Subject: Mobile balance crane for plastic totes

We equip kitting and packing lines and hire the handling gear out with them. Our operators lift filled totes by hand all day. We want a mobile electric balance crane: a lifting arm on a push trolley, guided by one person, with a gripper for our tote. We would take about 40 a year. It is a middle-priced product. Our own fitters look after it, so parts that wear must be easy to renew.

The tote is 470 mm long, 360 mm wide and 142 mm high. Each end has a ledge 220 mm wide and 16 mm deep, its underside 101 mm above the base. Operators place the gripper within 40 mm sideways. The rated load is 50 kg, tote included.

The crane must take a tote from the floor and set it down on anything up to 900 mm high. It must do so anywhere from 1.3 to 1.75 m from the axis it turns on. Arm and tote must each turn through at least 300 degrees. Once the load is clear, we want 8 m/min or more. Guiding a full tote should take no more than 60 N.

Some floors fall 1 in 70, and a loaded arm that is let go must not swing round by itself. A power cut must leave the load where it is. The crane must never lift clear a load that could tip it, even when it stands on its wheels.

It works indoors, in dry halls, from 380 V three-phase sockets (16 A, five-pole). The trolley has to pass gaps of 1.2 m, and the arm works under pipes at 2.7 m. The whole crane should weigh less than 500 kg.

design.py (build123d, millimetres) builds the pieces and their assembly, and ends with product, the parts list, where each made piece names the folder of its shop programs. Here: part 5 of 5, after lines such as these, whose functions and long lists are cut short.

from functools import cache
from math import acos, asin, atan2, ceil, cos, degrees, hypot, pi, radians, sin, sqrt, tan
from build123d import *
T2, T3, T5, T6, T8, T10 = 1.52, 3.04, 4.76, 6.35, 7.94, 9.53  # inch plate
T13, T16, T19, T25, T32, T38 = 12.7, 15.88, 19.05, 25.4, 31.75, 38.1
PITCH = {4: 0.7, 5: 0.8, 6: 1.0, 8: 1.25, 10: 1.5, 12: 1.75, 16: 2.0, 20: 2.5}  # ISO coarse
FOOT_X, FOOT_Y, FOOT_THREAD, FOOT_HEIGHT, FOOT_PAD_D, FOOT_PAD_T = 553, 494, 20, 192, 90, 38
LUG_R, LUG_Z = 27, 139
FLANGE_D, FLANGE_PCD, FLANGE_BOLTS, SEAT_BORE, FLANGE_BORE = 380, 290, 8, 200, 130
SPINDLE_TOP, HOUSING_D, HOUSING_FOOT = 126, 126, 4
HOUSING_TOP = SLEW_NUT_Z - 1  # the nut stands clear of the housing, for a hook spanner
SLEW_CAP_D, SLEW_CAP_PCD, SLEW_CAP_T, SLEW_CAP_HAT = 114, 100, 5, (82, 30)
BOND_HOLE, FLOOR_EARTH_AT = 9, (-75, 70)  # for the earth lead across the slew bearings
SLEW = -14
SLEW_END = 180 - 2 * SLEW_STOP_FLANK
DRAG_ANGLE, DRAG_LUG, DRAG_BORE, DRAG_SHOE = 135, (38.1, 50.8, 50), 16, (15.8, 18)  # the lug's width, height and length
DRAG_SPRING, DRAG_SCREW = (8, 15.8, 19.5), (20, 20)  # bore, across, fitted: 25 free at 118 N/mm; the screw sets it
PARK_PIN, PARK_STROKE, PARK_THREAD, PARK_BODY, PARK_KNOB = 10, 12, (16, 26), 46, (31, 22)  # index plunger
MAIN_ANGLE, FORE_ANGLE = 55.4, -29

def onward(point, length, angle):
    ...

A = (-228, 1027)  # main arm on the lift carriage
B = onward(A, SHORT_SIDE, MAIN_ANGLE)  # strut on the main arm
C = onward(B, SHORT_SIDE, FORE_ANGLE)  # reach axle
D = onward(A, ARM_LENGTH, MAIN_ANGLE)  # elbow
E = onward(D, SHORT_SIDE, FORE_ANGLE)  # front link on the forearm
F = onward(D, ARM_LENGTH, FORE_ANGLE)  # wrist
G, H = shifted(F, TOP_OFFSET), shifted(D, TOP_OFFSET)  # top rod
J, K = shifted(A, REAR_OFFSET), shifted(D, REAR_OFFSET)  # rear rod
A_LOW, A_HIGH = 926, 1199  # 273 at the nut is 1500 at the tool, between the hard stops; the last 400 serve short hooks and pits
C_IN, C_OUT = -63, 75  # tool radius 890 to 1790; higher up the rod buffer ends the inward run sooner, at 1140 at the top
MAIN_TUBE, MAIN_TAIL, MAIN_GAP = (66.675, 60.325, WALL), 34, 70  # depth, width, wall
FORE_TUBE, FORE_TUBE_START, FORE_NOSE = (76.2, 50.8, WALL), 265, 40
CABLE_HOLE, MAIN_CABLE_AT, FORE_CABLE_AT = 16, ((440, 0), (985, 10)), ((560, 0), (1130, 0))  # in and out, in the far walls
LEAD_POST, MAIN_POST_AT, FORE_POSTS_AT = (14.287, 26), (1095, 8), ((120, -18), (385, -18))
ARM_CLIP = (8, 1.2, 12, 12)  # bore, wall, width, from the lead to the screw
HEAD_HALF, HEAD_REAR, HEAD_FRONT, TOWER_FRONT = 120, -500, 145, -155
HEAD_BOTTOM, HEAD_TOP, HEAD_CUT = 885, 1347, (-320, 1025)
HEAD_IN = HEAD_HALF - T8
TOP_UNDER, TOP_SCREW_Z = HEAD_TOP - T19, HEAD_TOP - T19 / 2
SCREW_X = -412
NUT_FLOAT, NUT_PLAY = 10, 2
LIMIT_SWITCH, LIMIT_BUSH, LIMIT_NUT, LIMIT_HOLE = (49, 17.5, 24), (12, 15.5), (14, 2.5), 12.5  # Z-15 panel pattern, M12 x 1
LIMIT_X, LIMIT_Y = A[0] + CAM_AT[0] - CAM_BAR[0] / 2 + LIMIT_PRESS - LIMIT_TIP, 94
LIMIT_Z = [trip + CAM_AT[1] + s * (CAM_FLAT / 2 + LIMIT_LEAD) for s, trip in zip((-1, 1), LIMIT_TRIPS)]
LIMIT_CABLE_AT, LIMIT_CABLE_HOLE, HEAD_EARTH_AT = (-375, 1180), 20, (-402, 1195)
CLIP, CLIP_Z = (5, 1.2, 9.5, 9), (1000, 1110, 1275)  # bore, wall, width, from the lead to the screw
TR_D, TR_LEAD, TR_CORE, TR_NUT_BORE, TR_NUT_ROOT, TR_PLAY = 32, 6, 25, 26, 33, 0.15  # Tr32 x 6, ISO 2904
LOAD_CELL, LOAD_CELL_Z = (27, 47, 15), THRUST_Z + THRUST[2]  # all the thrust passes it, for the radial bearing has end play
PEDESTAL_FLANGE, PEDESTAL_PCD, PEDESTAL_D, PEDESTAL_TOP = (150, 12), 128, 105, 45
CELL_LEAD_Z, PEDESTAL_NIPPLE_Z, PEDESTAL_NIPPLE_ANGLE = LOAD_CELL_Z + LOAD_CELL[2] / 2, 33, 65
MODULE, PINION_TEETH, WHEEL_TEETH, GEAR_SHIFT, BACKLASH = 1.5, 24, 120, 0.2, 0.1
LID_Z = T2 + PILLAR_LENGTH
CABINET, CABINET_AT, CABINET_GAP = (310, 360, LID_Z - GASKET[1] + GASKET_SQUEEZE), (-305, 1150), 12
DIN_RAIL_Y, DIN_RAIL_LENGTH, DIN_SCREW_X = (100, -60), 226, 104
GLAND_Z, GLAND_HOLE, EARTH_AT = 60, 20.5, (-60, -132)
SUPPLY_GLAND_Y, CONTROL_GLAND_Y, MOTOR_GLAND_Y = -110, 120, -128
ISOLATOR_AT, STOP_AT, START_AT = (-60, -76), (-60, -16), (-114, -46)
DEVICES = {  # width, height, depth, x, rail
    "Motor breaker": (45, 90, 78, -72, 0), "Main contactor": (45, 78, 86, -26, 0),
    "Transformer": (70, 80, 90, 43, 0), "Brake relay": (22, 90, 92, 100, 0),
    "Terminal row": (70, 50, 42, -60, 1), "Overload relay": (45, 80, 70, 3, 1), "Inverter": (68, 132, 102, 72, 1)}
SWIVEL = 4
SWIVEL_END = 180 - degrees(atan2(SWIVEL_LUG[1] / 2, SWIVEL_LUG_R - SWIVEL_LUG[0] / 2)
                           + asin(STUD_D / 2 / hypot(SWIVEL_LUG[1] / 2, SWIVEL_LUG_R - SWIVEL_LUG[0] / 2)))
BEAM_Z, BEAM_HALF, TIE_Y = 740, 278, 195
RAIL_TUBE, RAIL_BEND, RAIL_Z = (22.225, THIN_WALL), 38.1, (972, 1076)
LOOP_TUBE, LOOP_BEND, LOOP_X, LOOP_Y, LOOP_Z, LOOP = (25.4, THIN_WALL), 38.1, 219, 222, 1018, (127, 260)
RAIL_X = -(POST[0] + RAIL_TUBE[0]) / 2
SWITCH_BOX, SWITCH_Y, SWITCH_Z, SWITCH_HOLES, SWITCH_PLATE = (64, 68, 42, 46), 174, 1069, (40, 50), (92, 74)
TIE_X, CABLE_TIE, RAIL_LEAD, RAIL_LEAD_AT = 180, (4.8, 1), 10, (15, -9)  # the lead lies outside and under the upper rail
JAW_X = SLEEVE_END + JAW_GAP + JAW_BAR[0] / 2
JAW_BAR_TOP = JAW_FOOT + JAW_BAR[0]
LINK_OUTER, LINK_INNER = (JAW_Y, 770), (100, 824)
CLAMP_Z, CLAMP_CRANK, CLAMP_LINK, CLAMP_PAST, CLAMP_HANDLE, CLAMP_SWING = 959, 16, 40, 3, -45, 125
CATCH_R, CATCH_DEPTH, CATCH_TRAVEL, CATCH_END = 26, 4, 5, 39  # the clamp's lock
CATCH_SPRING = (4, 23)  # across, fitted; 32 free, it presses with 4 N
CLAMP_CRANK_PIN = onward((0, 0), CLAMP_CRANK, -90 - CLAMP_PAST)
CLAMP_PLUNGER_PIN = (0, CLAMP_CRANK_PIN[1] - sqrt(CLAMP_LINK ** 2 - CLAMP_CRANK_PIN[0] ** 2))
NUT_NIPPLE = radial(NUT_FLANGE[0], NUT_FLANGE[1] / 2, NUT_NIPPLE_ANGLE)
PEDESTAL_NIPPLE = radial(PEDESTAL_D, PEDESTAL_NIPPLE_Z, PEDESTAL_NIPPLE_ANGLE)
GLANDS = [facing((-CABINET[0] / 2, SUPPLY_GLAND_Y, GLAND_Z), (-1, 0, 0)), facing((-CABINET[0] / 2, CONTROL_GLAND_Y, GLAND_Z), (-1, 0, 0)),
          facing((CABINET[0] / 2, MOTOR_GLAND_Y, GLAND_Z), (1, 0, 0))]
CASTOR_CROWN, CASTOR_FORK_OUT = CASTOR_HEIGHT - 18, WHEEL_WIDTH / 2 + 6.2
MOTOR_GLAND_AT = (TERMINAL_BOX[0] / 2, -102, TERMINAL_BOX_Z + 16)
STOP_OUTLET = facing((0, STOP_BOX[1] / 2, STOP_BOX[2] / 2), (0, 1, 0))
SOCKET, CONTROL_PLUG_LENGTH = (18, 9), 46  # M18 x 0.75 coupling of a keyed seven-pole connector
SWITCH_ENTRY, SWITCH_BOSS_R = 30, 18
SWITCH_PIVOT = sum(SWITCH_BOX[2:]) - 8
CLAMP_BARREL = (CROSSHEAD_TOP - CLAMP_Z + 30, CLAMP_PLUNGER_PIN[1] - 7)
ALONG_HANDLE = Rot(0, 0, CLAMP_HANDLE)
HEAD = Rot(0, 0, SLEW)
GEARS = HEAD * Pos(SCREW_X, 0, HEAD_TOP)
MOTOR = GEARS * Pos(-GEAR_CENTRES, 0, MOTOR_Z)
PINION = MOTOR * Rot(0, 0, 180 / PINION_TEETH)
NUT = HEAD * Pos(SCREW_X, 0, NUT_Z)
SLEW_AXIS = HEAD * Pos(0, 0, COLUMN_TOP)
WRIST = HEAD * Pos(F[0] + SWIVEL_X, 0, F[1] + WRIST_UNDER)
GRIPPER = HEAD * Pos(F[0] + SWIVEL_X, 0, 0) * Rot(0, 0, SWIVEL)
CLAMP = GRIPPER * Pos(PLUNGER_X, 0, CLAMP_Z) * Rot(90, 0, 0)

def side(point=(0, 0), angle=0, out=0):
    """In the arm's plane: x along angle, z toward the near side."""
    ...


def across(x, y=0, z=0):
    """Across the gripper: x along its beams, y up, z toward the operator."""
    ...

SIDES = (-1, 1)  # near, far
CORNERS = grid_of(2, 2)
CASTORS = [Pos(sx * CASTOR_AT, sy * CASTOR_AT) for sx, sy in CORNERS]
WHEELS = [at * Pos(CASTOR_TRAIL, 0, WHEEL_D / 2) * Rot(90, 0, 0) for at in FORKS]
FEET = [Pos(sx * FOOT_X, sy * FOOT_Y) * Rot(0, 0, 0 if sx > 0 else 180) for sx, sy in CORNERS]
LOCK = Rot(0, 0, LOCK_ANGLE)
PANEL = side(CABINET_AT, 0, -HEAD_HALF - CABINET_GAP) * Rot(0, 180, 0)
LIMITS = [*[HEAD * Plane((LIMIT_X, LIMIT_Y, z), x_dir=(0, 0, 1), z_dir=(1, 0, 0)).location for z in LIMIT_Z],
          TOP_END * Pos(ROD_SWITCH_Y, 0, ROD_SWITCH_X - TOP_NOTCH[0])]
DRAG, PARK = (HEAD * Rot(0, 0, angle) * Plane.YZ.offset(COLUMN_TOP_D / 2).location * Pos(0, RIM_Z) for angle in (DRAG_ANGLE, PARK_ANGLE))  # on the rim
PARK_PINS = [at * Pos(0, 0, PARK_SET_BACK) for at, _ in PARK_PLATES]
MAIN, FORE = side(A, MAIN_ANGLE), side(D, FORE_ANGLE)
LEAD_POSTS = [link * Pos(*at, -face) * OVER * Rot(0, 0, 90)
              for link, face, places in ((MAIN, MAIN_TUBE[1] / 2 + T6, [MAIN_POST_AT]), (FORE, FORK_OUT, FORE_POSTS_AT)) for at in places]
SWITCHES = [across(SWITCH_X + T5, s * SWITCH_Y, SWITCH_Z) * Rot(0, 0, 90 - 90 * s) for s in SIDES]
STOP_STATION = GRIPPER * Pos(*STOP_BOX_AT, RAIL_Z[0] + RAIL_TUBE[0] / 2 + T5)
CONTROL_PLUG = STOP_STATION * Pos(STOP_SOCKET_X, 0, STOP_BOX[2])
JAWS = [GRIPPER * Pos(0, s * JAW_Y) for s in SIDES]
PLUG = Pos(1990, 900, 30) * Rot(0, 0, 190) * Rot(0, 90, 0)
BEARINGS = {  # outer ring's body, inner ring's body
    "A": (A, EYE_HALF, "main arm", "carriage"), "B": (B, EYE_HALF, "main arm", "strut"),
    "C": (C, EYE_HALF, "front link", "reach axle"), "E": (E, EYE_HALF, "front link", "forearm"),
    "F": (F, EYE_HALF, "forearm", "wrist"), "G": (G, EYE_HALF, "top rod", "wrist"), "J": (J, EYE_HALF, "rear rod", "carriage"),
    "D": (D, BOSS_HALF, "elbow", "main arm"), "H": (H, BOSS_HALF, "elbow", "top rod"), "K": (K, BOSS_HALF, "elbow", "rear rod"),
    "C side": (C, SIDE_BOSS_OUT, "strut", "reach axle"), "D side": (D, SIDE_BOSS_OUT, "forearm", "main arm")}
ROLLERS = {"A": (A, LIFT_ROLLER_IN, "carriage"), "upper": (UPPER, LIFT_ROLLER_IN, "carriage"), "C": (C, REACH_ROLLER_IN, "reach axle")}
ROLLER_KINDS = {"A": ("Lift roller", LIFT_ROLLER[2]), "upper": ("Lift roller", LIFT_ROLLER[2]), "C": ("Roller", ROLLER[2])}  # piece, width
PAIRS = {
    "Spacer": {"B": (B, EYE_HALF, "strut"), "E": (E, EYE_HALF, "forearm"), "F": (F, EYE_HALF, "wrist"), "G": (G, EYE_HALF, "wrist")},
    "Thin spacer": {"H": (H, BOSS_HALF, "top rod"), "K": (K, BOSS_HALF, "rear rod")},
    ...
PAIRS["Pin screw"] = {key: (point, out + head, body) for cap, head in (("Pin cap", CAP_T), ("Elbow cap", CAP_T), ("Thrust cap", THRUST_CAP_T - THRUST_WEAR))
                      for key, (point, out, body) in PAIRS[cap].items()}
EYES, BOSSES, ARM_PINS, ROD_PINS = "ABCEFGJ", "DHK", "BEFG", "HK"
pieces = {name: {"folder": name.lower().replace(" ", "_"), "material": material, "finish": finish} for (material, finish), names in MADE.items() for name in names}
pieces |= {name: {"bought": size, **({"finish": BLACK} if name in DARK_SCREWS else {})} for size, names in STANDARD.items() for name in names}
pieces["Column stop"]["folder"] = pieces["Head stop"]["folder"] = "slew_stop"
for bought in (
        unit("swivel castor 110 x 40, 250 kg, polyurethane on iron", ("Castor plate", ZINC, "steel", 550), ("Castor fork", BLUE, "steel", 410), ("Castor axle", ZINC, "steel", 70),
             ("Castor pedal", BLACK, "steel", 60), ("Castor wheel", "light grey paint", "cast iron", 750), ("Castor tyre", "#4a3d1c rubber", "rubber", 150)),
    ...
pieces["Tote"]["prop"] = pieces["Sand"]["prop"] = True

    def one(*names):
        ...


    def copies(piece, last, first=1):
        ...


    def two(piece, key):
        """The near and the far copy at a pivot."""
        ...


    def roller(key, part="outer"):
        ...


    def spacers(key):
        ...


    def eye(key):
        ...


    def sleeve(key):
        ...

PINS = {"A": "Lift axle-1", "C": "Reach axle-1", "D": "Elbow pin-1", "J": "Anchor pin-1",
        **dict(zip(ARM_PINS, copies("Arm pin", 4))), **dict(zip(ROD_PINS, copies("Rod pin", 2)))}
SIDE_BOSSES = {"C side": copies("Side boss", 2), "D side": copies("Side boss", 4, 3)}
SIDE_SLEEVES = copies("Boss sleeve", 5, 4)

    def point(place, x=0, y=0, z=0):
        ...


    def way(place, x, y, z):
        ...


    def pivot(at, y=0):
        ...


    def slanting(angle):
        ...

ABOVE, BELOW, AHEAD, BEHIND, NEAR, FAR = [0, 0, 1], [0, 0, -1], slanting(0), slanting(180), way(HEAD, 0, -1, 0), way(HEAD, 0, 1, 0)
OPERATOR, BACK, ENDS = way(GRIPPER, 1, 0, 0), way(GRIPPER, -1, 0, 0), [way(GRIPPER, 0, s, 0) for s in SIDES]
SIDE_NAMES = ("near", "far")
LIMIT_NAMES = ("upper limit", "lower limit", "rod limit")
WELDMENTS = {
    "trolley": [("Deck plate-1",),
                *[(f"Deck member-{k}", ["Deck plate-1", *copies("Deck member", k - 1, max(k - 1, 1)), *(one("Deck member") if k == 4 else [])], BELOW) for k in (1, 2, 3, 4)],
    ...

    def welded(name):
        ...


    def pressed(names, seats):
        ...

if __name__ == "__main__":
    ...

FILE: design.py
    joins = [[name, other, "weld"] for steps in WELDMENTS.values() for name, others, _ in steps[1:] for other in others]
    for key in BEARINGS:
        joins += pressed(two("Bearing outer ring", key), SIDE_BOSSES.get(key) or eye(key))
    # The screws of the pins, pinion, nut, cam, drag, crosshead and outer links are set with thread locker, which has no join of its own here
    joins += (pressed(one("Slew spindle"), "Spindle socket-1") + pressed(one("Lower slew cup", "Upper slew cup", "Slew seal"), "Slew housing-1")
              + pressed(copies("Guide dowel", 4), 2 * one("Near side", "Far side")) + pressed(one("Steady bush"), "Steady plate-1")
              + pressed(copies("Lid dowel", 2), "Gear case-1") + pressed(one("Screw seal", "Screw outer ring"), "Pedestal-1")
              + pressed(copies("Wheel dowel", 2), "Coupling hub-1") + pressed(copies("Roller stub", 2), copies("Carriage plate", 2))
              + pressed(one("Swivel outer ring", "Swivel stud"), "Swivel barrel-1")
              + [["Screw inner ring-1", "Lead screw-1", "glue"], ["Swivel inner ring-1", "Swivel shaft-1", "glue"]]  # retaining compound, against creep
              + [[f"{name}-1", f"DIN rail-{size[4] + 1}", "snap"] for name, size in DEVICES.items()]
              + [[name, tube, "snap"] for name, tube in zip(copies("Arm grommet", 4), one("Main tube", "Main tube", "Forearm tube", "Forearm tube"))]
              + [["Cabinet grommet-1", "Cabinet-1", "snap"], ["Head grommet-1", "Far side-1", "snap"],
                 ["Cap grommet-1", "Slew cap-1", "snap"], ["Lid gasket-1", "Cabinet lid-1", "glue"], *[[name, "Handle rail-2", "tie"] for name in copies("Cable tie", 2)],
                 *[[f"Switch grommet-{k}", f"Switch plate-{k}", "snap"] for k in (1, 2)], ["Sand-1", "Tote-1", "rests"]])

    # ------------------------------------------------------------ bodies; the first is the trolley with its column
    bodies = {
        "trolley": [],
        **{f"castor {k}": [f"Castor fork-{k}", f"Castor axle-{k}", *{1: ["Castor pedal-1"], 4: ["Castor pedal-2"]}.get(k, [])] for k in (1, 2, 3, 4)},
        **{f"wheel {k}": [f"Castor wheel-{k}", f"Castor tyre-{k}"] for k in (1, 2, 3, 4)},
        **{f"foot {k}": [f"Foot pad-{k}", f"Foot stem-{k}"] for k in (1, 2, 3, 4)},
        "head": [*welded("head"), *welded("near cheek"), *welded("far cheek"), *one(
            "Lower slew cup", "Upper slew cup", "Slew seal", "Slew cap", "Head top", "Steady bracket", "Steady bush", "Pedestal", "Screw seal", "Thrust housing washer",
            "Screw outer ring", "Gear case", "Gear case lid", "Motor stator", "Motor cowl", "Cabinet", "Cabinet lid", "Cabinet grommet", "Stop contacts", "Stop button",
            "Isolator", "Isolator knob", "Head grommet", "Cap grommet", "Steady plate", "Buffer pad", "Rod buffer", "Rod switch", "Load cell", "Lid gasket",
            "Start contacts", "Start button", "Cell gland", "Drag shoe", "Drag spring", "Drag screw", *DEVICES),
                 *[name for piece, count in {
                     "Slew cap screw": 4, "Top screw": 8, "Guide rail": 4, "Guide screw": 16, "Guide dowel": 4, "Reach rail": 2, "Rail screw": 4, "Buffer": 4,
                     "Cheek foot screw": 6, "Cheek flange screw": 4, "Steady screw": 2, "Limit switch": 2, "Switch nut": 6, "Pedestal screw": 4, "Case screw": 4, "Lid screw": 6,
                     "Lid dowel": 2, "Motor screw": 4, "Cabinet spacer": 4, "Pillar": 4, "Cabinet screw": 4, "DIN rail": 2, "DIN screw": 4, "DIN nut": 4, "Gland": 3,
                     "Gland nut": 3, "Lead clip": 3, "Clip screw": 3, "Earth screw": 4, "Earth nut": 2, "Steady washer": 2, "Steady plate screw": 2, "Pad screw": 2,
                     "Grease nipple": 2, "Cowl screw": 3, "Park plunger": 2, "Park nut": 2}.items() for name in copies(piece, count)]],
        "rotor": [*one("Motor rotor", "Pinion", "Pinion washer", "Pinion screw"), "Key-2"],
        "screw": [*one("Lead screw", "Thrust shaft washer", "Screw inner ring", "Key", "Coupling hub", "Gear wheel", "Wheel washer", "Wheel nut"),
                  *copies("Wheel dowel", 2), *copies("Wheel screw", 4)],
        "nut": [*one("Lift nut", "Safety nut"), "Grease nipple-3"],
        "carriage": [*one("Nut bridge", "Limit cam"), *copies("Carriage plate", 2), *copies("Bridge screw", 4), *copies("Nut screw", 2),
                     *copies("Roller stub", 2), *copies("Cam screw", 2)],
        "reach axle": [], "strut": welded("near strut") + welded("far strut"),
        "main arm": [*welded("main arm"), *one("Weight hub", "Weight rod", "Arm clip"), "Clip screw-4", *copies("Arm grommet", 2), *SIDE_SLEEVES,
                     *copies("Weight disc", 4), *copies("Trim disc", 2), *copies("Weight nut", 2)],
        **{name: welded(name) for name in ("front link", "rear rod", "top rod", "elbow")},
        "forearm": [*welded("forearm"), *copies("Arm grommet", 4, 3), *copies("Arm clip", 3, 2), *copies("Clip screw", 6, 5)],
        "wrist": [*welded("wrist"), *one("Swivel shaft", "Shaft washer", "Shaft nut", "Shaft set screw", "Swivel shaft washer", "Swivel spacer", "Swivel nut"),
                  *one("Swivel inner ring", "Lower swivel inner ring", "Tab washer")],
        # The tote only lies on the hooks, and is left behind when they open; it is listed with the gripper that carries it
        "gripper": [*welded("gripper"), *one("Swivel barrel", "Swivel housing washer", "Swivel stud", "Stud screw", "Barrel flange", "Clamp base", "Tote", "Sand"),
                    *one("Stop box", "Control plug", "Swivel outer ring", "Lower swivel outer ring"), "Stop button-2",
                    *[name for piece, count in {"Tool washer": 4, "Barrel screw": 6, "Tool screw": 4, "Switch base": 2, "Switch cover": 2, "Switch screw": 6,
                                                "Switch grommet": 2, "Clamp screw": 4, "Jaw bush": 2, "Long jaw bush": 2, "Jaw bolt": 4, "Jaw nut": 4,
                                                "Cable tie": 2}.items() for name in copies(piece, count)]],
        "clamp handle": one("Clamp handle", "Clamp grip", "Catch spring"), "catch": one("Clamp catch"), "clamp link": one("Clamp link"),
        "crosshead": [*one("Clamp plunger", "Crosshead", "Crosshead screw"), *copies("Inner link bolt", 2), *copies("Link nut", 2)],
        **{f"{name} jaw": [*welded(f"{name} jaw"), f"Outer link bolt-{k}"] for k, name in enumerate(SIDE_NAMES, 1)},
        **{f"{name} link": [f"Jaw link-{k}"] for k, name in enumerate(SIDE_NAMES, 1)},
        **{f"{name} lever": [f"Switch {part}-{k}" for part in ("lever", "boot", "knob")] for k, name in enumerate(SIDE_NAMES, 1)},
        "upper limit": ["Limit plunger-1"], "lower limit": ["Limit plunger-2"], "rod limit": ["Rod plunger-1"], "slew pin": ["Park pin-1"], "reach pin": ["Park pin-2"],
        **{f"{name} {key} roller": [copy] for key in ROLLERS for name, copy in zip(SIDE_NAMES, roller(key))}}
    for piece, table in PAIRS.items():
        for key, (*_, body) in table.items():
            bodies[body] += two(piece, key)
    for key, pin in PINS.items():
        bodies[BEARINGS[key][3]] += [pin, sleeve(key)]

    # ------------------------------------------------------------ joints
    def hinge(name, on, at, axis, moves=None, **more):
        return {"name": name, "type": "hinge", "on": on, "moves": moves or name, "at": at, "axis": axis, **more}

    def slide(name, on, at, axis, ends, moves=None, **more):
        return {"name": name, "type": "slide", "on": on, "moves": moves or name, "at": at, "axis": axis, "range": ends, **more}

    LIFT, REACH = [A[1] - A_HIGH, A[1] - A_LOW], [C_IN - C[0], C_OUT - C[0]]
    SLEW_RANGE, SWIVEL_RANGE = [s * SLEW_END - SLEW for s in SIDES], [s * SWIVEL_END - SWIVEL for s in SIDES]
    FOOT_TURN = 360 * (LUG_Z - FOOT_PAD_T) / PITCH[FOOT_THREAD]  # from the floor up; they also go 30 further down, to level the deck and free the wheels
    joints = [
        hinge("slew", "trolley", point(SLEW_AXIS), ABOVE, "head", range=SLEW_RANGE, holds_by=one("Drag shoe", "Column top")),
        # The ranges end at the hard stops; the limit switches end the powered lift sooner. In the upper inner corner the rear rod meets
        # its buffer, and its switch holds the lift until the tool is drawn out a little.
        # Lift, float and reach move one linkage, and none has to move first: each range is given with the other two at rest.
        slide("lift", "head", point(NUT), BELOW, LIFT, "nut", after={"reach": 0, "set down": 0}),
        slide("set down", "nut", pivot(A), BELOW, [0, NUT_FLOAT], "carriage", holds_by="load", after={"lift": 0, "reach": 0}),
        slide("reach", "head", pivot(C), AHEAD, REACH, "reach axle", holds_by="hand", after={"lift": 0, "set down": 0}),
        # The parking pins rest drawn back. Before the trolley is wheeled they are let in, with the arm straight ahead and drawn in.
        *[slide(name, "head", point(at), way(at, 0, 0, -1), [0, PARK_STROKE], holds_by=[f"Park pin-{k}", f"Park plunger-{k}"], after=parked)
          for k, name, at, parked in zip((1, 2), ("slew pin", "reach pin"), PARK_PINS, ({"slew": -SLEW}, {"reach": REACH[0], "lift": 0, "set down": 0}))],
        hinge("lead screw", "head", point(GEARS), ABOVE, "screw"),
        hinge("motor", "head", point(MOTOR), ABOVE, "rotor"),
        hinge("shoulder", "carriage", pivot(A), NEAR, "main arm"),
        hinge("elbow", "main arm", pivot(D), NEAR, "forearm"),
        hinge("wrist", "forearm", pivot(F), NEAR),
        hinge("swivel", "wrist", point(WRIST), ABOVE, "gripper", range=SWIVEL_RANGE, holds_by="hand"),
        hinge("strut", "main arm", pivot(B), NEAR),
        hinge("front link", "reach axle", pivot(C), NEAR),
        hinge("elbow plates", "main arm", pivot(D), NEAR, "elbow"),
        hinge("rear rod", "carriage", pivot(J), NEAR),
        hinge("top rod", "elbow", pivot(H), NEAR),
        # The clamp is locked both shut and open; it swings only while two fingers draw the catch up to the grip.
        hinge("grip", "gripper", point(CLAMP), ENDS[0], "clamp handle", range=[0, CLAMP_SWING], holds_by=one("Clamp catch", "Clamp base"), after={"catch": CATCH_TRAVEL}),
        slide("catch", "clamp handle", point(CLAMP * ALONG_HANDLE, CATCH_END), way(CLAMP * ALONG_HANDLE, 1, 0, 0), [0, CATCH_TRAVEL]),
        hinge("clamp link", "clamp handle", point(CLAMP, *CLAMP_CRANK_PIN), ENDS[0]),
        slide("crosshead", "gripper", point(CLAMP, 0, CLAMP_BARREL[0]), ABOVE, [-0.1, 28]),
        *[hinge(f"{name} jaw", "gripper", point(at, 0, 0, BEAM_Z), OPERATOR) for name, at in zip(SIDE_NAMES, JAWS)],
        *[hinge(f"{name} link", "crosshead", point(across(JAW_X, s * LINK_INNER[0], LINK_INNER[1])), OPERATOR) for name, s in zip(SIDE_NAMES, SIDES)],
        # The levers spring back to off inside their switches. Buttons, isolator knob and castor pedals move as sold, and have no joint here
        *[hinge(f"{name} lever", "gripper", point(at, 0, 0, SWITCH_PIVOT), ENDS[0], range=[-30, 30], holds_by="hand") for name, at in zip(SIDE_NAMES, SWITCHES)],
        *[slide(name, "head", point(at), way(at, 0, 0, -1), [0, travel]) for name, at, travel in zip(LIMIT_NAMES, LIMITS, (4, 4, 6))],
        *[hinge(f"{name} {key} roller", body, pivot(at, s * (out + ROLLER_KINDS[key][1] / 2)), FAR) for key, (at, out, body) in ROLLERS.items() for name, s in zip(SIDE_NAMES, SIDES)],
        *[hinge(f"castor {k}", "trolley", point(at, 0, 0, CASTOR_CROWN), ABOVE) for k, at in enumerate(CASTORS, 1)],
        *[hinge(f"wheel {k}", f"castor {k}", point(at), way(at, 0, 0, 1)) for k, at in enumerate(WHEELS, 1)],
        *[{"name": f"foot {k}", "type": "screw", "on": "trolley", "moves": f"foot {k}", "at": point(at, 0, 0, LUG_Z), "axis": ABOVE,
           "pitch": PITCH[FOOT_THREAD], "range": [0, FOOT_TURN]} for k, at in enumerate(FEET, 1)]]
    loops = [{"between": between, "at": pivot(at), "axis": NEAR} for between, at in (
        (["strut", "reach axle"], C), (["front link", "forearm"], E), (["rear rod", "elbow"], K), (["top rod", "wrist"], G))]
    loops += [{"between": ["clamp link", "crosshead"], "at": point(CLAMP, *CLAMP_PLUNGER_PIN), "axis": ENDS[0]}]
    loops += [{"between": [f"{name} link", f"{name} jaw"], "at": point(across(JAW_X, s * LINK_OUTER[0], LINK_OUTER[1])), "axis": OPERATOR} for name, s in zip(SIDE_NAMES, SIDES)]
    # The lift's rollers roll on whichever rail the load presses them to, and have no couple
    couples = [{"follows": "lead screw", "drive": "lift", "ratio": 360 / TR_LEAD, "between": ["Lead screw-1", "Lift nut-1"]},
               {"follows": "motor", "drive": "lead screw", "ratio": -WHEEL_TEETH / PINION_TEETH, "between": ["Pinion-1", "Gear wheel-1"]},
               *[{"follows": f"{name} C roller", "drive": "reach", "between": [tyre, rail], "friction": True}
                 for name, tyre, rail in zip(SIDE_NAMES, roller("C"), copies("Reach rail", 2))]]
    stops = [*[{"joint": "slew", "at": end, "between": one("Head stop", "Column stop")} for end in SLEW_RANGE],
             *[{"joint": "swivel", "at": end, "between": one("Swivel stud", "Swivel lug")} for end in SWIVEL_RANGE],
             {"joint": "lift", "at": LIFT[0], "between": [roller("upper")[0], "Head top-1"]},
             {"joint": "lift", "at": LIFT[1], "between": [roller("A")[0], "Lift stop-1"]},
             *[{"joint": "reach", "at": end, "between": [roller("C")[0], buffer]} for end, buffer in zip(REACH, copies("Buffer", 2))],
             {"joint": "set down", "at": 0, "between": one("Lift nut", "Nut bridge")}, {"joint": "set down", "at": NUT_FLOAT, "between": one("Safety nut", "Nut screw")},
             {"joint": "catch", "at": 0, "between": one("Clamp catch", "Clamp handle")}, {"joint": "catch", "at": CATCH_TRAVEL, "between": one("Clamp catch", "Clamp grip")},
             *[{"joint": f"foot {k}", "at": FOOT_TURN, "between": [f"Foot pad-{k}", f"Foot lug-{k}"]} for k in (1, 2, 3, 4)],
             *[{"joint": "grip", "at": end, "between": one("Clamp handle", "Clamp base")} for end in (0, CLAMP_SWING)]]

    # ------------------------------------------------------------ order of assembly
    def put(names, whence=None, travel=60):
        return {"put": [names] if isinstance(names, str) else list(names), **({"from": whence, "travel": travel} if whence else {})}

    def each_side(near, far, travel=60):
        return [put(near, NEAR, travel), put(far, FAR, travel)]

    def alternate(names, travel=60):
        return each_side(names[::2], names[1::2], travel)

    def group(name, *steps):
        return {"group": name, "steps": list(steps)}

    def welding(name):
        return [put(WELDMENTS[name][0][0]), *[put(piece, whence, 200) for piece, _, whence in WELDMENTS[name][1:]]]

    def bearing(key, k):
        return [two("Bearing inner ring", key)[k], two("Bearing outer ring", key)[k]]

    def bearings(keys):
        return [step for key in keys for step in (put(bearing(key, 1), FAR), put(sleeve(key), NEAR, 80), put(bearing(key, 0), NEAR), *alternate(spacers(key), 20))]

    def capped(key, cap="Pin cap"):
        return [*alternate(two(cap, key), 20), *alternate(two("Pin screw", key), 30)]

    def pinned(key):
        return put(PINS[key], NEAR, 260)

    def rollers(key):
        return [*alternate(two("Roller spacer", key), 50), *each_side(*zip(roller(key, "inner"), roller(key)), 40), *capped(key, "Thrust cap")]

    def parking(k):
        out = way(PARK_PINS[k - 1], 0, 0, 1)
        return [group(f"parking pin {k}", put([f"Park plunger-{k}", f"Park pin-{k}"]), put(f"Park nut-{k}", way(PARK_PINS[k - 1], 0, 0, -1), 30)), put(f"@parking pin {k}", out)]

    PANEL_OUT, PANEL_IN = way(PANEL, 0, 0, 1), way(PANEL, 0, 0, -1)
    order = [
        *welding("trolley"),
        *[put([f"Castor plate-{k}", *bodies[f"castor {k}"], *bodies[f"wheel {k}"]], BELOW, 200) for k in (1, 2, 3, 4)],

        *[{"put": [f"Castor screw-{4 * k + n}"], "path": [[0, 0, -17], [8 * x, 8 * y, 0] if n == k + 1 else [40 * x, 32 * y, 0], [0, 0, -130]]}
          for k in range(4) for n, (x, y) in enumerate(CORNERS, 1)],
        *[put(bodies[f"foot {k}"], BELOW, 100) for k in (1, 2, 3, 4)],
        group("column", *welding("column"), put("Slew spindle-1", ABOVE, 140), put("Spindle lock screw-1", way(LOCK, 1, 0, 0), 80)),
        put("@column", ABOVE), put(copies("Column bolt", FLANGE_BOLTS), ABOVE, 45),
        group("head", *welding("head"), put(copies("Guide rail", 4), ABOVE, 480), *alternate(copies("Guide dowel", 4)), *alternate(copies("Guide screw", 16)),
              put(["Head grommet-1", *copies("Lead clip", 3)], NEAR), put([*copies("Clip screw", 3), "Earth screw-3"], NEAR), put("Earth screw-4", ABOVE),
              put(one("Lower slew cone", "Lower slew cup"), BELOW), put("Slew seal-1", BELOW)),
        put("@head", ABOVE, 160), put(one("Upper slew cone", "Upper slew cup"), ABOVE), put("Slew nut-1", ABOVE), put("Earth screw-5", ABOVE),
        put("Slew cap-1", ABOVE), put("Cap grommet-1", ABOVE), put(copies("Slew cap screw", 4), ABOVE),
        *[put(name, way(DRAG, 0, 0, 1)) for name in one("Drag shoe", "Drag spring", "Drag screw")], *parking(1),

        *[group(name, *welding(name), *bearings(keys)) for name, keys in (("front link", "CE"), ("rear rod", "J"), ("top rod", "G"), ("elbow", BOSSES))],
        group("main arm", *welding("main arm"), *bearings("AB"), put([*copies("Arm grommet", 2), "Arm clip-1"], FAR), put("Clip screw-4", FAR)),
        group("forearm", *welding("forearm"), *bearings("F"), *each_side(bearing("D side", 0), bearing("D side", 1)),
              put(SIDE_SLEEVES[0], FAR, 20), put(SIDE_SLEEVES[1], NEAR, 20), put(copies("Arm grommet", 4, 3) + copies("Arm clip", 3, 2), FAR),
              put(copies("Clip screw", 6, 5), FAR)),
        *[group(f"{name} strut", *welding(f"{name} strut"), put(bearing("C side", k), out)) for k, (name, out) in enumerate(zip(SIDE_NAMES, (NEAR, FAR)))],
        group("wrist", *welding("wrist"), put("Swivel shaft-1", BELOW), put("Shaft set screw-1", FAR), put("Shaft washer-1", ABOVE), put("Shaft nut-1", ABOVE)),
        *[group(f"{name} carriage plate", put(f"Carriage plate-{k}"), put(f"Roller stub-{k}", inward)) for k, name, inward in zip((1, 2), SIDE_NAMES, (FAR, NEAR))],
        group("linkage", put("Nut bridge-1"), put("Lift nut-1", ABOVE, 80), put("Grease nipple-3", way(NUT * NUT_NIPPLE, 0, 0, 1)), put("Safety nut-1", ABOVE),
              put(copies("Nut screw", 2), ABOVE), *each_side("@near carriage plate", "@far carriage plate"),
              *alternate(copies("Bridge screw", 4)), put("Limit cam-1", FAR), put(copies("Cam screw", 2), NEAR, 30), *rollers("upper"),
              put("@main arm", AHEAD, 500), pinned("A"), *rollers("A"),
              put("@rear rod", slanting(MAIN_ANGLE), 200), pinned("J"), *capped("J"),
              put("@elbow", slanting(MAIN_ANGLE), 200), pinned("K"), *capped("K"),
              put("@forearm", slanting(FORE_ANGLE), 300), pinned("D"), *capped("D", "Elbow cap"),
              put("@front link", slanting(MAIN_ANGLE + 180), 120), pinned("E"), *capped("E"),
              pinned("B"), pinned("C"), *each_side("@near strut", "@far strut", 80), *capped("B"), *rollers("C"),
              put("@top rod", slanting(FORE_ANGLE), 200), pinned("H"), *capped("H"),
              put("@wrist", slanting(FORE_ANGLE), 300), pinned("F"), *capped("F"), pinned("G"), *capped("G")),
        {"put": ["@linkage"], "path": [way(HEAD, 0, 0, 360), way(HEAD, 110, 0, 0), way(HEAD, 0, 0, 500)]},
        *[step for k, name, out, inward in zip((1, 2), SIDE_NAMES, (NEAR, FAR), (FAR, NEAR)) for step in (
            group(f"{name} cheek", *welding(f"{name} cheek"), put(f"Reach rail-{k}", inward), put(copies("Rail screw", 2 * k, 2 * k - 1), BELOW),
                  put(f"Buffer-{2 * k - 1}", AHEAD, 30), put(f"Buffer-{2 * k}", BEHIND, 30)),
            put(f"@{name} cheek", out, 100))],
        put(copies("Cheek foot screw", 6), ABOVE), put(copies("Cheek flange screw", 4), AHEAD), *parking(2),
        *[step for k, name, whence in zip((1, 2), LIMIT_NAMES, (BELOW, ABOVE)) for step in (
            group(name, put([f"Limit switch-{k}", f"Limit plunger-{k}"]), *[put(nut, AHEAD, 40) for nut in copies("Switch nut", 2 * k, 2 * k - 1)]), put(f"@{name}", whence, 120))],
        {"put": ["Steady bracket-1"], "path": [way(HEAD, 0, 0, -110), way(HEAD, -200, 0, 0)]}, put(copies("Steady screw", 2), BEHIND),
        group("rod switch", put(one("Rod switch", "Rod plunger")), put("Switch nut-5", AHEAD, 30), put("Buffer pad-1", AHEAD, 30), put("Switch nut-6", AHEAD, 30),
              put("Rod buffer-1", AHEAD, 30)),
        group("head top", put("Head top-1"), put("@rod switch", AHEAD), put(copies("Pad screw", 2), AHEAD)),
        put("@head top", ABOVE), *alternate(copies("Top screw", 6)), put(copies("Top screw", 8, 7), BEHIND),
        {**put("Lead screw-1", ABOVE, 450), "lead": TR_LEAD, "at": point(GEARS)},
        group("pedestal", put("Pedestal-1"), put("Load cell-1", BELOW), put(one("Thrust shaft washer", "Thrust housing washer"), BELOW), put("Screw seal-1", BELOW),
              put("Cell gland-1", FAR), put("Grease nipple-1", way(GEARS * PEDESTAL_NIPPLE, 0, 0, 1))),
        put("@pedestal", ABOVE, 140), put(copies("Pedestal screw", 4), ABOVE), put(one("Screw inner ring", "Screw outer ring"), ABOVE, 90), put("Key-1", AHEAD, 20),
        group("steady", put("Steady plate-1"), put("Steady bush-1", ABOVE)),
        put("@steady", BELOW), put(copies("Steady washer", 2), BELOW), put(copies("Steady plate screw", 2), BELOW),
        put("Gear case-1", ABOVE, 90), put(copies("Case screw", 4), ABOVE), put(copies("Lid dowel", 2), ABOVE),
        # The spigot centres the wheel. Once it is screwed on, both dowel holes are reamed through wheel and hub, which then stay a pair.
        group("wheel", put("Coupling hub-1"), put("Gear wheel-1", ABOVE), put(copies("Wheel screw", 4), ABOVE), put(copies("Wheel dowel", 2), ABOVE)),
        put("@wheel", ABOVE, 80), put("Wheel washer-1", ABOVE), put("Wheel nut-1", ABOVE),
        group("motor", put(one("Motor stator", "Motor cowl", "Motor rotor") + copies("Cowl screw", 3)), put("Gear case lid-1", BELOW), put(copies("Motor screw", 4), BELOW),
              put("Key-2", way(PINION, 1, 0, 0), 15), put("Pinion-1", BELOW), put("Pinion washer-1", BELOW), put("Pinion screw-1", BELOW)),
        put("@motor", ABOVE), put(copies("Lid screw", 6), ABOVE), put("Grease nipple-2", ABOVE, 15),
        put("Weight hub-1", BELOW, 100), put("Weight rod-1", NEAR, 330), *alternate(copies("Weight disc", 2), 150), *alternate(copies("Weight disc", 4, 3), 110),
        *alternate(copies("Trim disc", 2), 70), *alternate(copies("Weight nut", 2)),

        group("barrel", put("Swivel barrel-1"), put("Swivel stud-1", OPERATOR), put("Stud screw-1", ABOVE), put(one("Swivel inner ring", "Swivel outer ring"), ABOVE)),
        put("@barrel", BELOW, 240), put(one("Swivel shaft washer", "Swivel housing washer"), BELOW),
        put("Swivel spacer-1", BELOW), put(one("Lower swivel inner ring", "Lower swivel outer ring"), BELOW), put("Tab washer-1", BELOW), put("Swivel nut-1", BELOW),
        put("Barrel flange-1", BELOW), put(copies("Barrel screw", 6), BELOW),
        group("gripper", *welding("gripper"), put(copies("Switch grommet", 2), OPERATOR, 20),
              *[{"put": [f"Switch {part}-{k}" for part in ("base", "cover", "lever", "boot", "knob")], "path": [way(GRIPPER, 5, 0, 0), way(GRIPPER, 0, -s * 100, 0)]}
                for k, s in zip((1, 2), SIDES)],
              put(copies("Switch screw", 4), BACK, 20), put("Stop box-1", BACK), put(copies("Switch screw", 6, 5), BELOW), put("Stop button-2", OPERATOR),
              {"put": copies("Cable tie", 2), "in_place": "tied"},
              put(one("Clamp base", "Clamp handle", "Clamp grip", "Clamp catch", "Catch spring", "Clamp link", "Clamp plunger"), OPERATOR),
              put(copies("Clamp screw", 4), OPERATOR, 30),
              put("Crosshead-1", OPERATOR), put("Crosshead screw-1", BELOW)),
        put("@gripper", BELOW),
        *[{"put": copies("Tool washer", k + 1, k), "path": [[0, 0, 10], way(GRIPPER, 0, s * 120, 0)]} for k, s in zip((1, 3), SIDES)],
        *[{"put": copies("Tool screw", k + 1, k), "path": [[0, 0, 35], way(GRIPPER, 0, s * 120, 0)]} for k, s in zip((1, 3), SIDES)],
        put("Control plug-1", ABOVE, 20),

        group("cabinet", put("Cabinet-1"), put(copies("DIN rail", 2), PANEL_OUT, 140), put([*copies("DIN screw", 4), "Earth screw-1"], PANEL_OUT, 140),
              put([*copies("DIN nut", 4), "Earth nut-1"], PANEL_IN),
              *[step for k, at in enumerate(GLANDS, 1) for step in (put(f"Gland-{k}", way(PANEL * at, 0, 0, 1)), put(f"Gland nut-{k}", way(PANEL * at, 0, 0, -1), 20))],
              put("Cabinet grommet-1", PANEL_OUT, 140)),
        put(copies("Cabinet spacer", 4), PANEL_OUT), put("@cabinet", PANEL_OUT), put(copies("Pillar", 4), PANEL_OUT, 160), put(one(*DEVICES), PANEL_OUT, 140),
        group("lid", put("Cabinet lid-1"), put("Lid gasket-1", PANEL_IN), put([*one("Stop button", "Start button", "Isolator knob"), "Earth screw-2"], PANEL_OUT),
              put([*one("Stop contacts", "Start contacts", "Isolator"), "Earth nut-2"], PANEL_IN)),
        put("@lid", PANEL_OUT, 80), put(copies("Cabinet screw", 4), PANEL_OUT), put("Plug-1", ABOVE),

        group("load", put("Tote-1"), put("Sand-1", ABOVE, 160)), put("@load", OPERATOR, 500),
        *[step for k, name in enumerate(SIDE_NAMES, 1) for step in (
            group(f"{name} jaw", *welding(f"{name} jaw"), put(f"Long jaw bush-{k}", OPERATOR), put(f"Jaw bush-{k}", BACK)), put(f"@{name} jaw", ENDS[k - 1], 80))],
        put(copies("Jaw bolt", 4)[::2], BACK, 100), put(copies("Jaw bolt", 4)[1::2], OPERATOR, 100),
        put(copies("Jaw nut", 4)[::2], OPERATOR, 16), put(copies("Jaw nut", 4)[1::2], BACK, 16), put(copies("Jaw link", 2), ABOVE, 30),
        put(copies("Outer link bolt", 2) + copies("Inner link bolt", 2), OPERATOR), put(copies("Link nut", 2), BACK, 20)]

    # ------------------------------------------------------------ cables
    # 380 V three-phase, 3.2 A, from a socket with a 30 mA type B residual-current device, 5 x 1.5 mm2 from the plug: terminal row, isolator, motor breaker,
    #   main contactor, inverter (2.5 A, 3.7 A for a minute), and a screened cable to the motor: 4 x 1.5 mm2, and 2 x 0.75 mm2 for its brake.
    #   The brake relay hangs behind the main contactor, and the inverter's brake output works it. The transformer hangs behind the breaker.
    # 24 V, 1.6 A from the fused transformer: both stop buttons and the start button lie in series with the main contactor's coil.
    #   A holding contact bridges the start button, so nothing restarts by itself. 7 x 0.75 mm2 run through the arms to the plug on the gripper:
    #   two for its stop button, common, up, down, earth and a spare.
    # 24 V DC, 20 mA from the inverter, for its inputs.
    #   Up: lever switches, upper limit switch, rod switch (2 x 0.75 mm2 each), and the overload relay's upper contact. That opens within 10 ms when the
    #   load cell (4 x 0.14 mm2, screened) bears 4.75 kN: 62 kg on the hooks, where 96 would tip the crane on its castors and 144 on its feet.
    #   It also works the fast stop, which cuts the motor and drops the brake, 40 ms in all.
    #   Down: lever switches, lower limit switch, and the relay's lower contact. That opens under 0.7 kN, half of the empty arm's thrust,
    #   when the gripper rests on something; the nut's float takes up the 5 mm that it runs on. The opposite way always stays free.
    # Every lift begins with 4.5 s of creep at 7 Hz, 21 mm/s at the hooks. Those 96 mm take up the nut's lift-off after a landing, the hooks' slack under
    #   a ledge and the arm's stretch, so each load is weighed before it leaves the ground. An overload stops the hooks in 0.9 mm, which the arm's
    #   58 to 220 N/mm turn into 67 to 82 kg: no load that could tip the crane comes clear. The ramp to 50 Hz takes 0.5 s, and 50 kg peak at 59.
    #   A snag at full speed stops the hooks in 9 mm, and raises the trolley's rear by 3 mm at most. Other stops ramp down in 0.3 s, 4 mm at the nut.
    # Earth: from the plug to the terminal row; from there to the inverter, to screws of their own on cabinet, lid and head, and by a core of their cables
    #   to the motor and the gripper's boxes. A flexible lead on the slew axis bonds the head to the spindle, and so to column and trolley.
    # The self-locking screw holds the load, and there is no encoder. The motor's spring brake lies under the long cowl
    def via(body, place, *points):
        return [(body, (place * Pos(*at)).position) for at in points]

    def cable(d, finish, *runs):
        stations = [station for run in runs for station in run]
        ways = [((after - at).normalized() if after != at else Vector()) + ((at - before).normalized() if before != at else Vector())
                for (_, before), (_, at), (_, after) in zip(stations[:1] + stations, stations, stations[1:] + stations[-1:])]
        return {"d": d, "finish": finish, "through": [[body, [round(v, 1) for v in at], [round(v, 3) for v in to.normalized()]] for (body, at), to in zip(stations, ways)]}

    def terminal(name, end, along=0, out=0):
        """At the upper (1) or lower (-1) end of a device, or out from it."""
        _, height, depth, x, rail = DEVICES[name]
        return x + along, DIN_RAIL_Y[rail] + end * (height / 2 + out), 0.6 * depth

    def leaving(name, end, along=0, out=8):
        return [terminal(name, end, along), terminal(name, end, along, out)]

    def wire(d, colour, start, end, *between):
        return cable(d, f"{colour} plastic", via("head", PANEL, *start, *between, *reversed(end)))

    def through_gland(k):
        return via("head", PANEL * GLANDS[k], (0, 0, -12), (0, 0, 30))

    def on_lid(at, x):
        return [(at[0] + x, at[1], LID_Z - 38), (at[0] + 1.5 * x, at[1], LID_Z - 38)]

    def rail_run(out, drop):
        """Along the outside of the upper handle rail, from its far end to its near end."""
        x, y, z, bend = RAIL_X - out, LOOP_Y + out, RAIL_Z[1] + drop, RAIL_BEND + out
        return [(TIE_X, y, z), (100, y, z), (x + bend, y, z), (x, y - bend, z), (x, 0, z), (x, bend - y, z), (x + bend, -y, z), (100, -y, z), (TIE_X, -y, z)]

    def in_grommet(angle, *ys):
        """One of the places round the bore of the grommets between head and cabinet."""
        x, z = onward(LIMIT_CABLE_AT, 4.6, angle)
        return [(x, y, z) for y in ys]

    def into_cabinet(angle, lane, end):
        """Through the cabinet's grommet, and between the two rails to a terminal."""
        x, z = onward(LIMIT_CABLE_AT, 4.6, angle)
        x, y = CABINET_AT[0] - x, z - CABINET_AT[1]
        return via("head", PANEL, (x, y, T2), (x - 3, y, 12 + lane), (x - 24, y + 2, 22 + lane), (end[0][0] + 14, 20, 26 + lane), *reversed(end))

    def clipped(*heights):
        return [(LEAD_X, HEAD_IN - CLIP[0] / 2 - CLIP[1], z + s * CLIP[2]) for z in heights for s in SIDES]

    def in_arm_clip(body, k):
        bore, wall, width, reach = ARM_CLIP
        return via(body, LEAD_POSTS[k], *[(-reach, -s * width, LEAD_POST[1] + wall + bore / 2) for s in SIDES])

    def in_tube(start, end, y=0):
        return [(start + 40, 0, 0), (start + 90, 0, 0), (end - 90, y, 0), (end - 40, y, 0)]

    COIL_AT, COIL_R = (2240, 770), 150
    (LEAD_X, LEAD_Z), LEAD_Y, LIMIT_BACK = LIMIT_CABLE_AT, HEAD_IN - 12, LIMIT_X - LIMIT_SWITCH[2]
    ((MAIN_IN, _), MAIN_OUT), ((FORE_IN, _), (FORE_OUT, _)) = MAIN_CABLE_AT, FORE_CABLE_AT
    coil = [(*onward(COIL_AT, COIL_R - k % 3 * 9 - k, 190 + 60 * k), 6 + 1.6 * k) for k in range(16)]
    side_entry = [(14, 0, SWITCH_ENTRY), (36, 0, SWITCH_ENTRY), (68, 0, -4)]
    cables = [
        cable(12, "black rubber", via("head", PANEL, *leaving("Terminal row", -1, -22)), through_gland(0),
              via("head", HEAD, (-55, 205, 1015), (12, 235, 930), (28, 290, 788)),
              via("trolley", Pos(), (161, 341, 623), (274, 416, 446), (374, 484, 294), (436, 541, 208), (500, 610, 100), (570, 660, 25), (660, 655, 6), (816, 606, 6),
                  (1019, 640, 6), (1228, 644, 6), (1388, 679, 6), (1510, 731, 6), (1650, 690, 6), (1790, 750, 6), (1980, 820, 6), *coil,
                  (2326, 860, 80), (2275, 860, 147), (2214, 860, 172), (2168, 865, 121), (2140, 890, 55), (2085, 915, 32)),
              via("trolley", PLUG, (0, 0, -40), (0, 0, 0))),
        cable(10, "#74744a rubber", via("head", PANEL, *leaving("Inverter", -1, -4), (84, -150, GLAND_Z), (108, -138, GLAND_Z), (128, MOTOR_GLAND_Y, GLAND_Z)), through_gland(2),
              via("head", HEAD, (-535, 180, 1080), (-528, 140, 1280), (-512, 95, 1360), (-486, 0, 1376), (-468, -70, 1374), (-440, -112, 1384), (-424, -124, 1425),
                  (-416, -120, 1490), (-416, -108, 1552)),
              via("head", MOTOR * Pos(MOTOR_GLAND_AT), (30, 0, 0), (0, 0, 0))),
        cable(8, "#5f6658 rubber", via("head", PANEL, *leaving("Terminal row", 1, -30), (-124, 22, 50), (-120, 94, GLAND_Z)), through_gland(1),
              via("head", HEAD, (-92, 192, 1258), (-62, 192, 1205), (-12, 182, 1196), (14, 160, 1245), (8, 130, 1330)),
              via("main arm", MAIN, (MAIN_IN, 0, -85), (MAIN_IN, 0, -MAIN_TUBE[1] / 2), *in_tube(MAIN_IN, *MAIN_OUT),
                  (*MAIN_OUT, -MAIN_TUBE[1] / 2), (MAIN_OUT[0] + 40, 18, -62)), in_arm_clip("main arm", 0),
              via("elbow", side(D), (-44, 0, -72), (-12, 42, -74)),
              via("forearm", FORE, (28, 53, -75), (56, 43, -76), (80, 6, -76)), in_arm_clip("forearm", 1), in_arm_clip("forearm", 2),
              via("forearm", FORE, (FORE_IN - 40, 0, -58), (FORE_IN, 0, -FORE_TUBE[1] / 2), *in_tube(FORE_IN, FORE_OUT),
                  (FORE_OUT, 0, -FORE_TUBE[1] / 2), (FORE_OUT + 25, -10, -62)),
              via("wrist", WRIST, (-60, 80, 60), (-12, 104, -24), (24, 104, -58)),
              via("gripper", GRIPPER, (66, 84, 1246), (72, 74, 1184), (44, 74, 1134), (-6, 76, 1132), (-48, 78, 1146)),
              via("gripper", CONTROL_PLUG, (0, 0, CONTROL_PLUG_LENGTH + 20), (0, 0, CONTROL_PLUG_LENGTH), (0, 0, CONTROL_PLUG_LENGTH - 14))),
        cable(8, "#5f6658 rubber", via("gripper", STOP_STATION * STOP_OUTLET, (0, 0, -12), (0, 0, 22)),
              via("gripper", GRIPPER, (-38, 172, 1034), (20, 200, 1066), (110, 200, 1072), (185, SWITCH_Y, SWITCH_Z)), via("gripper", SWITCHES[1], (0, 0, -T5), (0, 0, 18))),
        cable(RAIL_LEAD, "black rubber", via("gripper", SWITCHES[1], *side_entry), via("gripper", GRIPPER, *rail_run(*RAIL_LEAD_AT)),
              via("gripper", SWITCHES[0], *reversed(side_entry))),
        cable(5, "black rubber", via("head", HEAD, (LIMIT_BACK, LIMIT_Y, LIMIT_Z[0]), (LEAD_X - 6, LEAD_Y, LIMIT_Z[0] + 14), *clipped(*CLIP_Z[:2]), (LEAD_X, LEAD_Y + 7, LEAD_Z - 34),
                                     *in_grommet(-90, HEAD_IN - 4, HEAD_HALF)), into_cabinet(-90, 0, leaving("Terminal row", 1, 23))),
        # The lower limit's lead has a loop for the length of its slot.
        cable(5, "black rubber", via("head", HEAD, (LIMIT_BACK, LIMIT_Y, LIMIT_Z[1] - 18), (-390, LIMIT_Y, 1150), (-412, LIMIT_Y, 1122), (-440, LIMIT_Y, 1140), (-428, LIMIT_Y, 1174),
                                     (-396, LIMIT_Y + 2, 1179), *in_grommet(-162, HEAD_IN - 2, HEAD_HALF)), into_cabinet(-162, 6, leaving("Terminal row", 1, 17))),
        cable(5, "black rubber", via("head", LIMITS[2], (16, -LIMIT_SWITCH[1] / 2, -16), (26, -16, -22)),
              via("head", HEAD, (-364, 70, TOP_UNDER - 4), (LEAD_X, 100, TOP_UNDER - 10), *reversed(clipped(CLIP_Z[2])), (LEAD_X, LEAD_Y + 7, LEAD_Z + 34),
                  *in_grommet(54, HEAD_IN - 4, HEAD_HALF)), into_cabinet(54, 12, leaving("Terminal row", 1, 11))),
        cable(3, "black rubber", via("head", GEARS, *[(0, y, CELL_LEAD_Z) for y in (LOAD_CELL[1] / 2 - 4, PEDESTAL_D / 2, 80, 104)]),
              via("head", HEAD, (SCREW_X + 2, HEAD_HALF + 6, HEAD_TOP - 4), (-390, HEAD_HALF + 6, 1260), (-358, HEAD_HALF + 5, 1200), (-362, HEAD_HALF + 5, 1181)),
              into_cabinet(-18, 18, leaving("Overload relay", 1, 16))),
        cable(3, "green plastic", via("trolley", SLEW_AXIS, (0, 0, SPINDLE_TOP + 4)), via("head", SLEW_AXIS, (0, 0, HOUSING_TOP + SLEW_CAP_HAT[1] + 2), (-14, 13, 160), (-52, 48, 148)),
              via("head", HEAD, (*FLOOR_EARTH_AT, HEAD_BOTTOM + 70), (*FLOOR_EARTH_AT, HEAD_BOTTOM + T19 + 4))),
        wire(6, "black", leaving("Terminal row", -1, -22), on_lid(ISOLATOR_AT, -20), (-98, -104, 56)),
        wire(6, "black", on_lid(ISOLATOR_AT, 20), leaving("Motor breaker", 1, -12), (-26, -44, 92), (-34, 24, 92), (-102, 44, 80), (-106, 146, 56)),
        wire(6, "black", leaving("Motor breaker", -1, 12), leaving("Main contactor", -1, -10, 14)),
        wire(6, "black", leaving("Main contactor", -1, 14), leaving("Inverter", -1, -26), (24, 24, 90), (31, -30, 90), (31, -122, 84)),
        wire(4, "black", leaving("Main contactor", 1, 10), leaving("Brake relay", 1), (6, 160, 52), (80, 164, 52)),
        wire(4, "black", leaving("Brake relay", -1, 5), leaving("Inverter", -1, 8), (116, 10, 84), (116, -122, 84), (98, -142, 80)),
        wire(4, "red", leaving("Inverter", 1, 24), leaving("Brake relay", -1, -5)),
        wire(4, "red", leaving("Overload relay", 1, 6), leaving("Inverter", 1, -24), (24, 12, 56)),
        wire(4, "black", leaving("Motor breaker", -1), leaving("Transformer", -1, 18), (-50, 36, 70), (44, 38, 72)),
        wire(4, "red", leaving("Transformer", -1, -15), leaving("Terminal row", 1, -6), (0, 26, 58), (-56, 0, 54)),
        wire(4, "red", leaving("Terminal row", 1, -14), on_lid(STOP_AT, -20), (-94, -14, 58)),
        wire(4, "red", on_lid(STOP_AT, 20), leaving("Main contactor", -1, 2), (-22, 16, 78)),
        wire(4, "red", leaving("Main contactor", -1, -18), on_lid(START_AT, -20), (-64, 28, 62), (-104, 16, 64), (-140, -6, 70)),
        wire(4, "red", leaving("Terminal row", 1, 2), leaving("Overload relay", 1, -14), (-40, -10, 44)),
        wire(3, "green", leaving("Terminal row", -1, 26), leaving("Inverter", -1, -16), (-16, -122, 40), (36, -148, 54)),
        wire(3, "green", leaving("Terminal row", -1, 6), [(*EARTH_AT, T2 + 4), (*EARTH_AT, T2 + 12)]),
        wire(3, "green", leaving("Terminal row", -1, -4), [(*EARTH_AT, LID_Z + T2 - 8), (*EARTH_AT, LID_Z - 20)], (-66, -128, 42), (-44, -156, 66)),
        cable(3, "green plastic", via("head", HEAD, (HEAD_EARTH_AT[0], HEAD_IN - 4, HEAD_EARTH_AT[1]), (HEAD_EARTH_AT[0] + 6, LEAD_Y, HEAD_EARTH_AT[1] - 3), (LEAD_X - 10, LEAD_Y, LEAD_Z + 8),
                                      *in_grommet(126, HEAD_IN - 2, HEAD_HALF)), into_cabinet(126, -6, leaving("Terminal row", 1, 31)))]

    product = {
        "name": "Mobile electric balance crane, 50 kg, with tote gripper", "yearly": 40,
        "pieces": pieces, "bodies": bodies, "joins": joins, "joints": joints, "loops": loops, "couples": couples, "stops": stops, "cables": cables, "order": order,
        "followers": [{"joint": name, "between": list(pair), "toward": -1} for name, pair in zip(LIMIT_NAMES, (
            ("Limit plunger-1", "Limit cam-1"), ("Limit plunger-2", "Limit cam-1"), one("Rod plunger", "Rod tube")))],
        "springs": [{"copy": "Catch spring-1", "from": ["catch", point(CLAMP * ALONG_HANDLE, CATCH_END)],
                     "to": ["clamp handle", point(CLAMP * ALONG_HANDLE, CATCH_END + CATCH_SPRING[1])]},
                    {"copy": "Drag spring-1", "from": ["head", point(DRAG, z=DRAG_SHOE[1])], "to": ["head", point(DRAG, z=DRAG_SHOE[1] + DRAG_SPRING[2])]}],
        # 5.15 N m x 5 x 0.95 on a Tr32 x 6 at 34 % gives 8.7 kN, and the motor bears 1.6 times that for 15 s; the overload relay ends a lift at 4.75 kN.
        "drives": [{"joint": "lift", "by": one("Motor stator", "Motor rotor"), "rated": 8700, "peak": 13900, "speed": 27.8, "brake": True}],
        "tools": [{"on": "Post-1", "at": point(GRIPPER, 0, 0, JAW_BAR_TOP), "payload_kg": 50}],
        "beside": ["Plug-1"],
        "tolerances": {"together": [["Coupling hub", "Gear wheel"]]},
        "show": [*[{"move": {"lift": lift, "reach": reach, "set down": 0, **turns}, "seconds": seconds} for lift, reach, turns, seconds in (
                     (85, 0, {}, 1.3), (85, -60, {"slew": 50, "swivel": 60}, 1.5), (85, 28, {}, 0.8), (-96, 28, {}, 1.8))],
                 {"move": {"catch": CATCH_TRAVEL}, "seconds": 0.2}, {"move": {"grip": CLAMP_SWING}, "seconds": 0.7}, {"move": {"catch": 0}, "seconds": 0.2}],
        "carries": [{"on": copies("Hook", 2), "newtons": 490}],
        "spec": {"grams": 405000, "volts": 380, "watts": 750,
                 "work": [{"drive": "lift", "by": "motor", "out": "lift", "travel": A_HIGH - A_LOW, "newtons": 4300, "rated": 8700}]}}
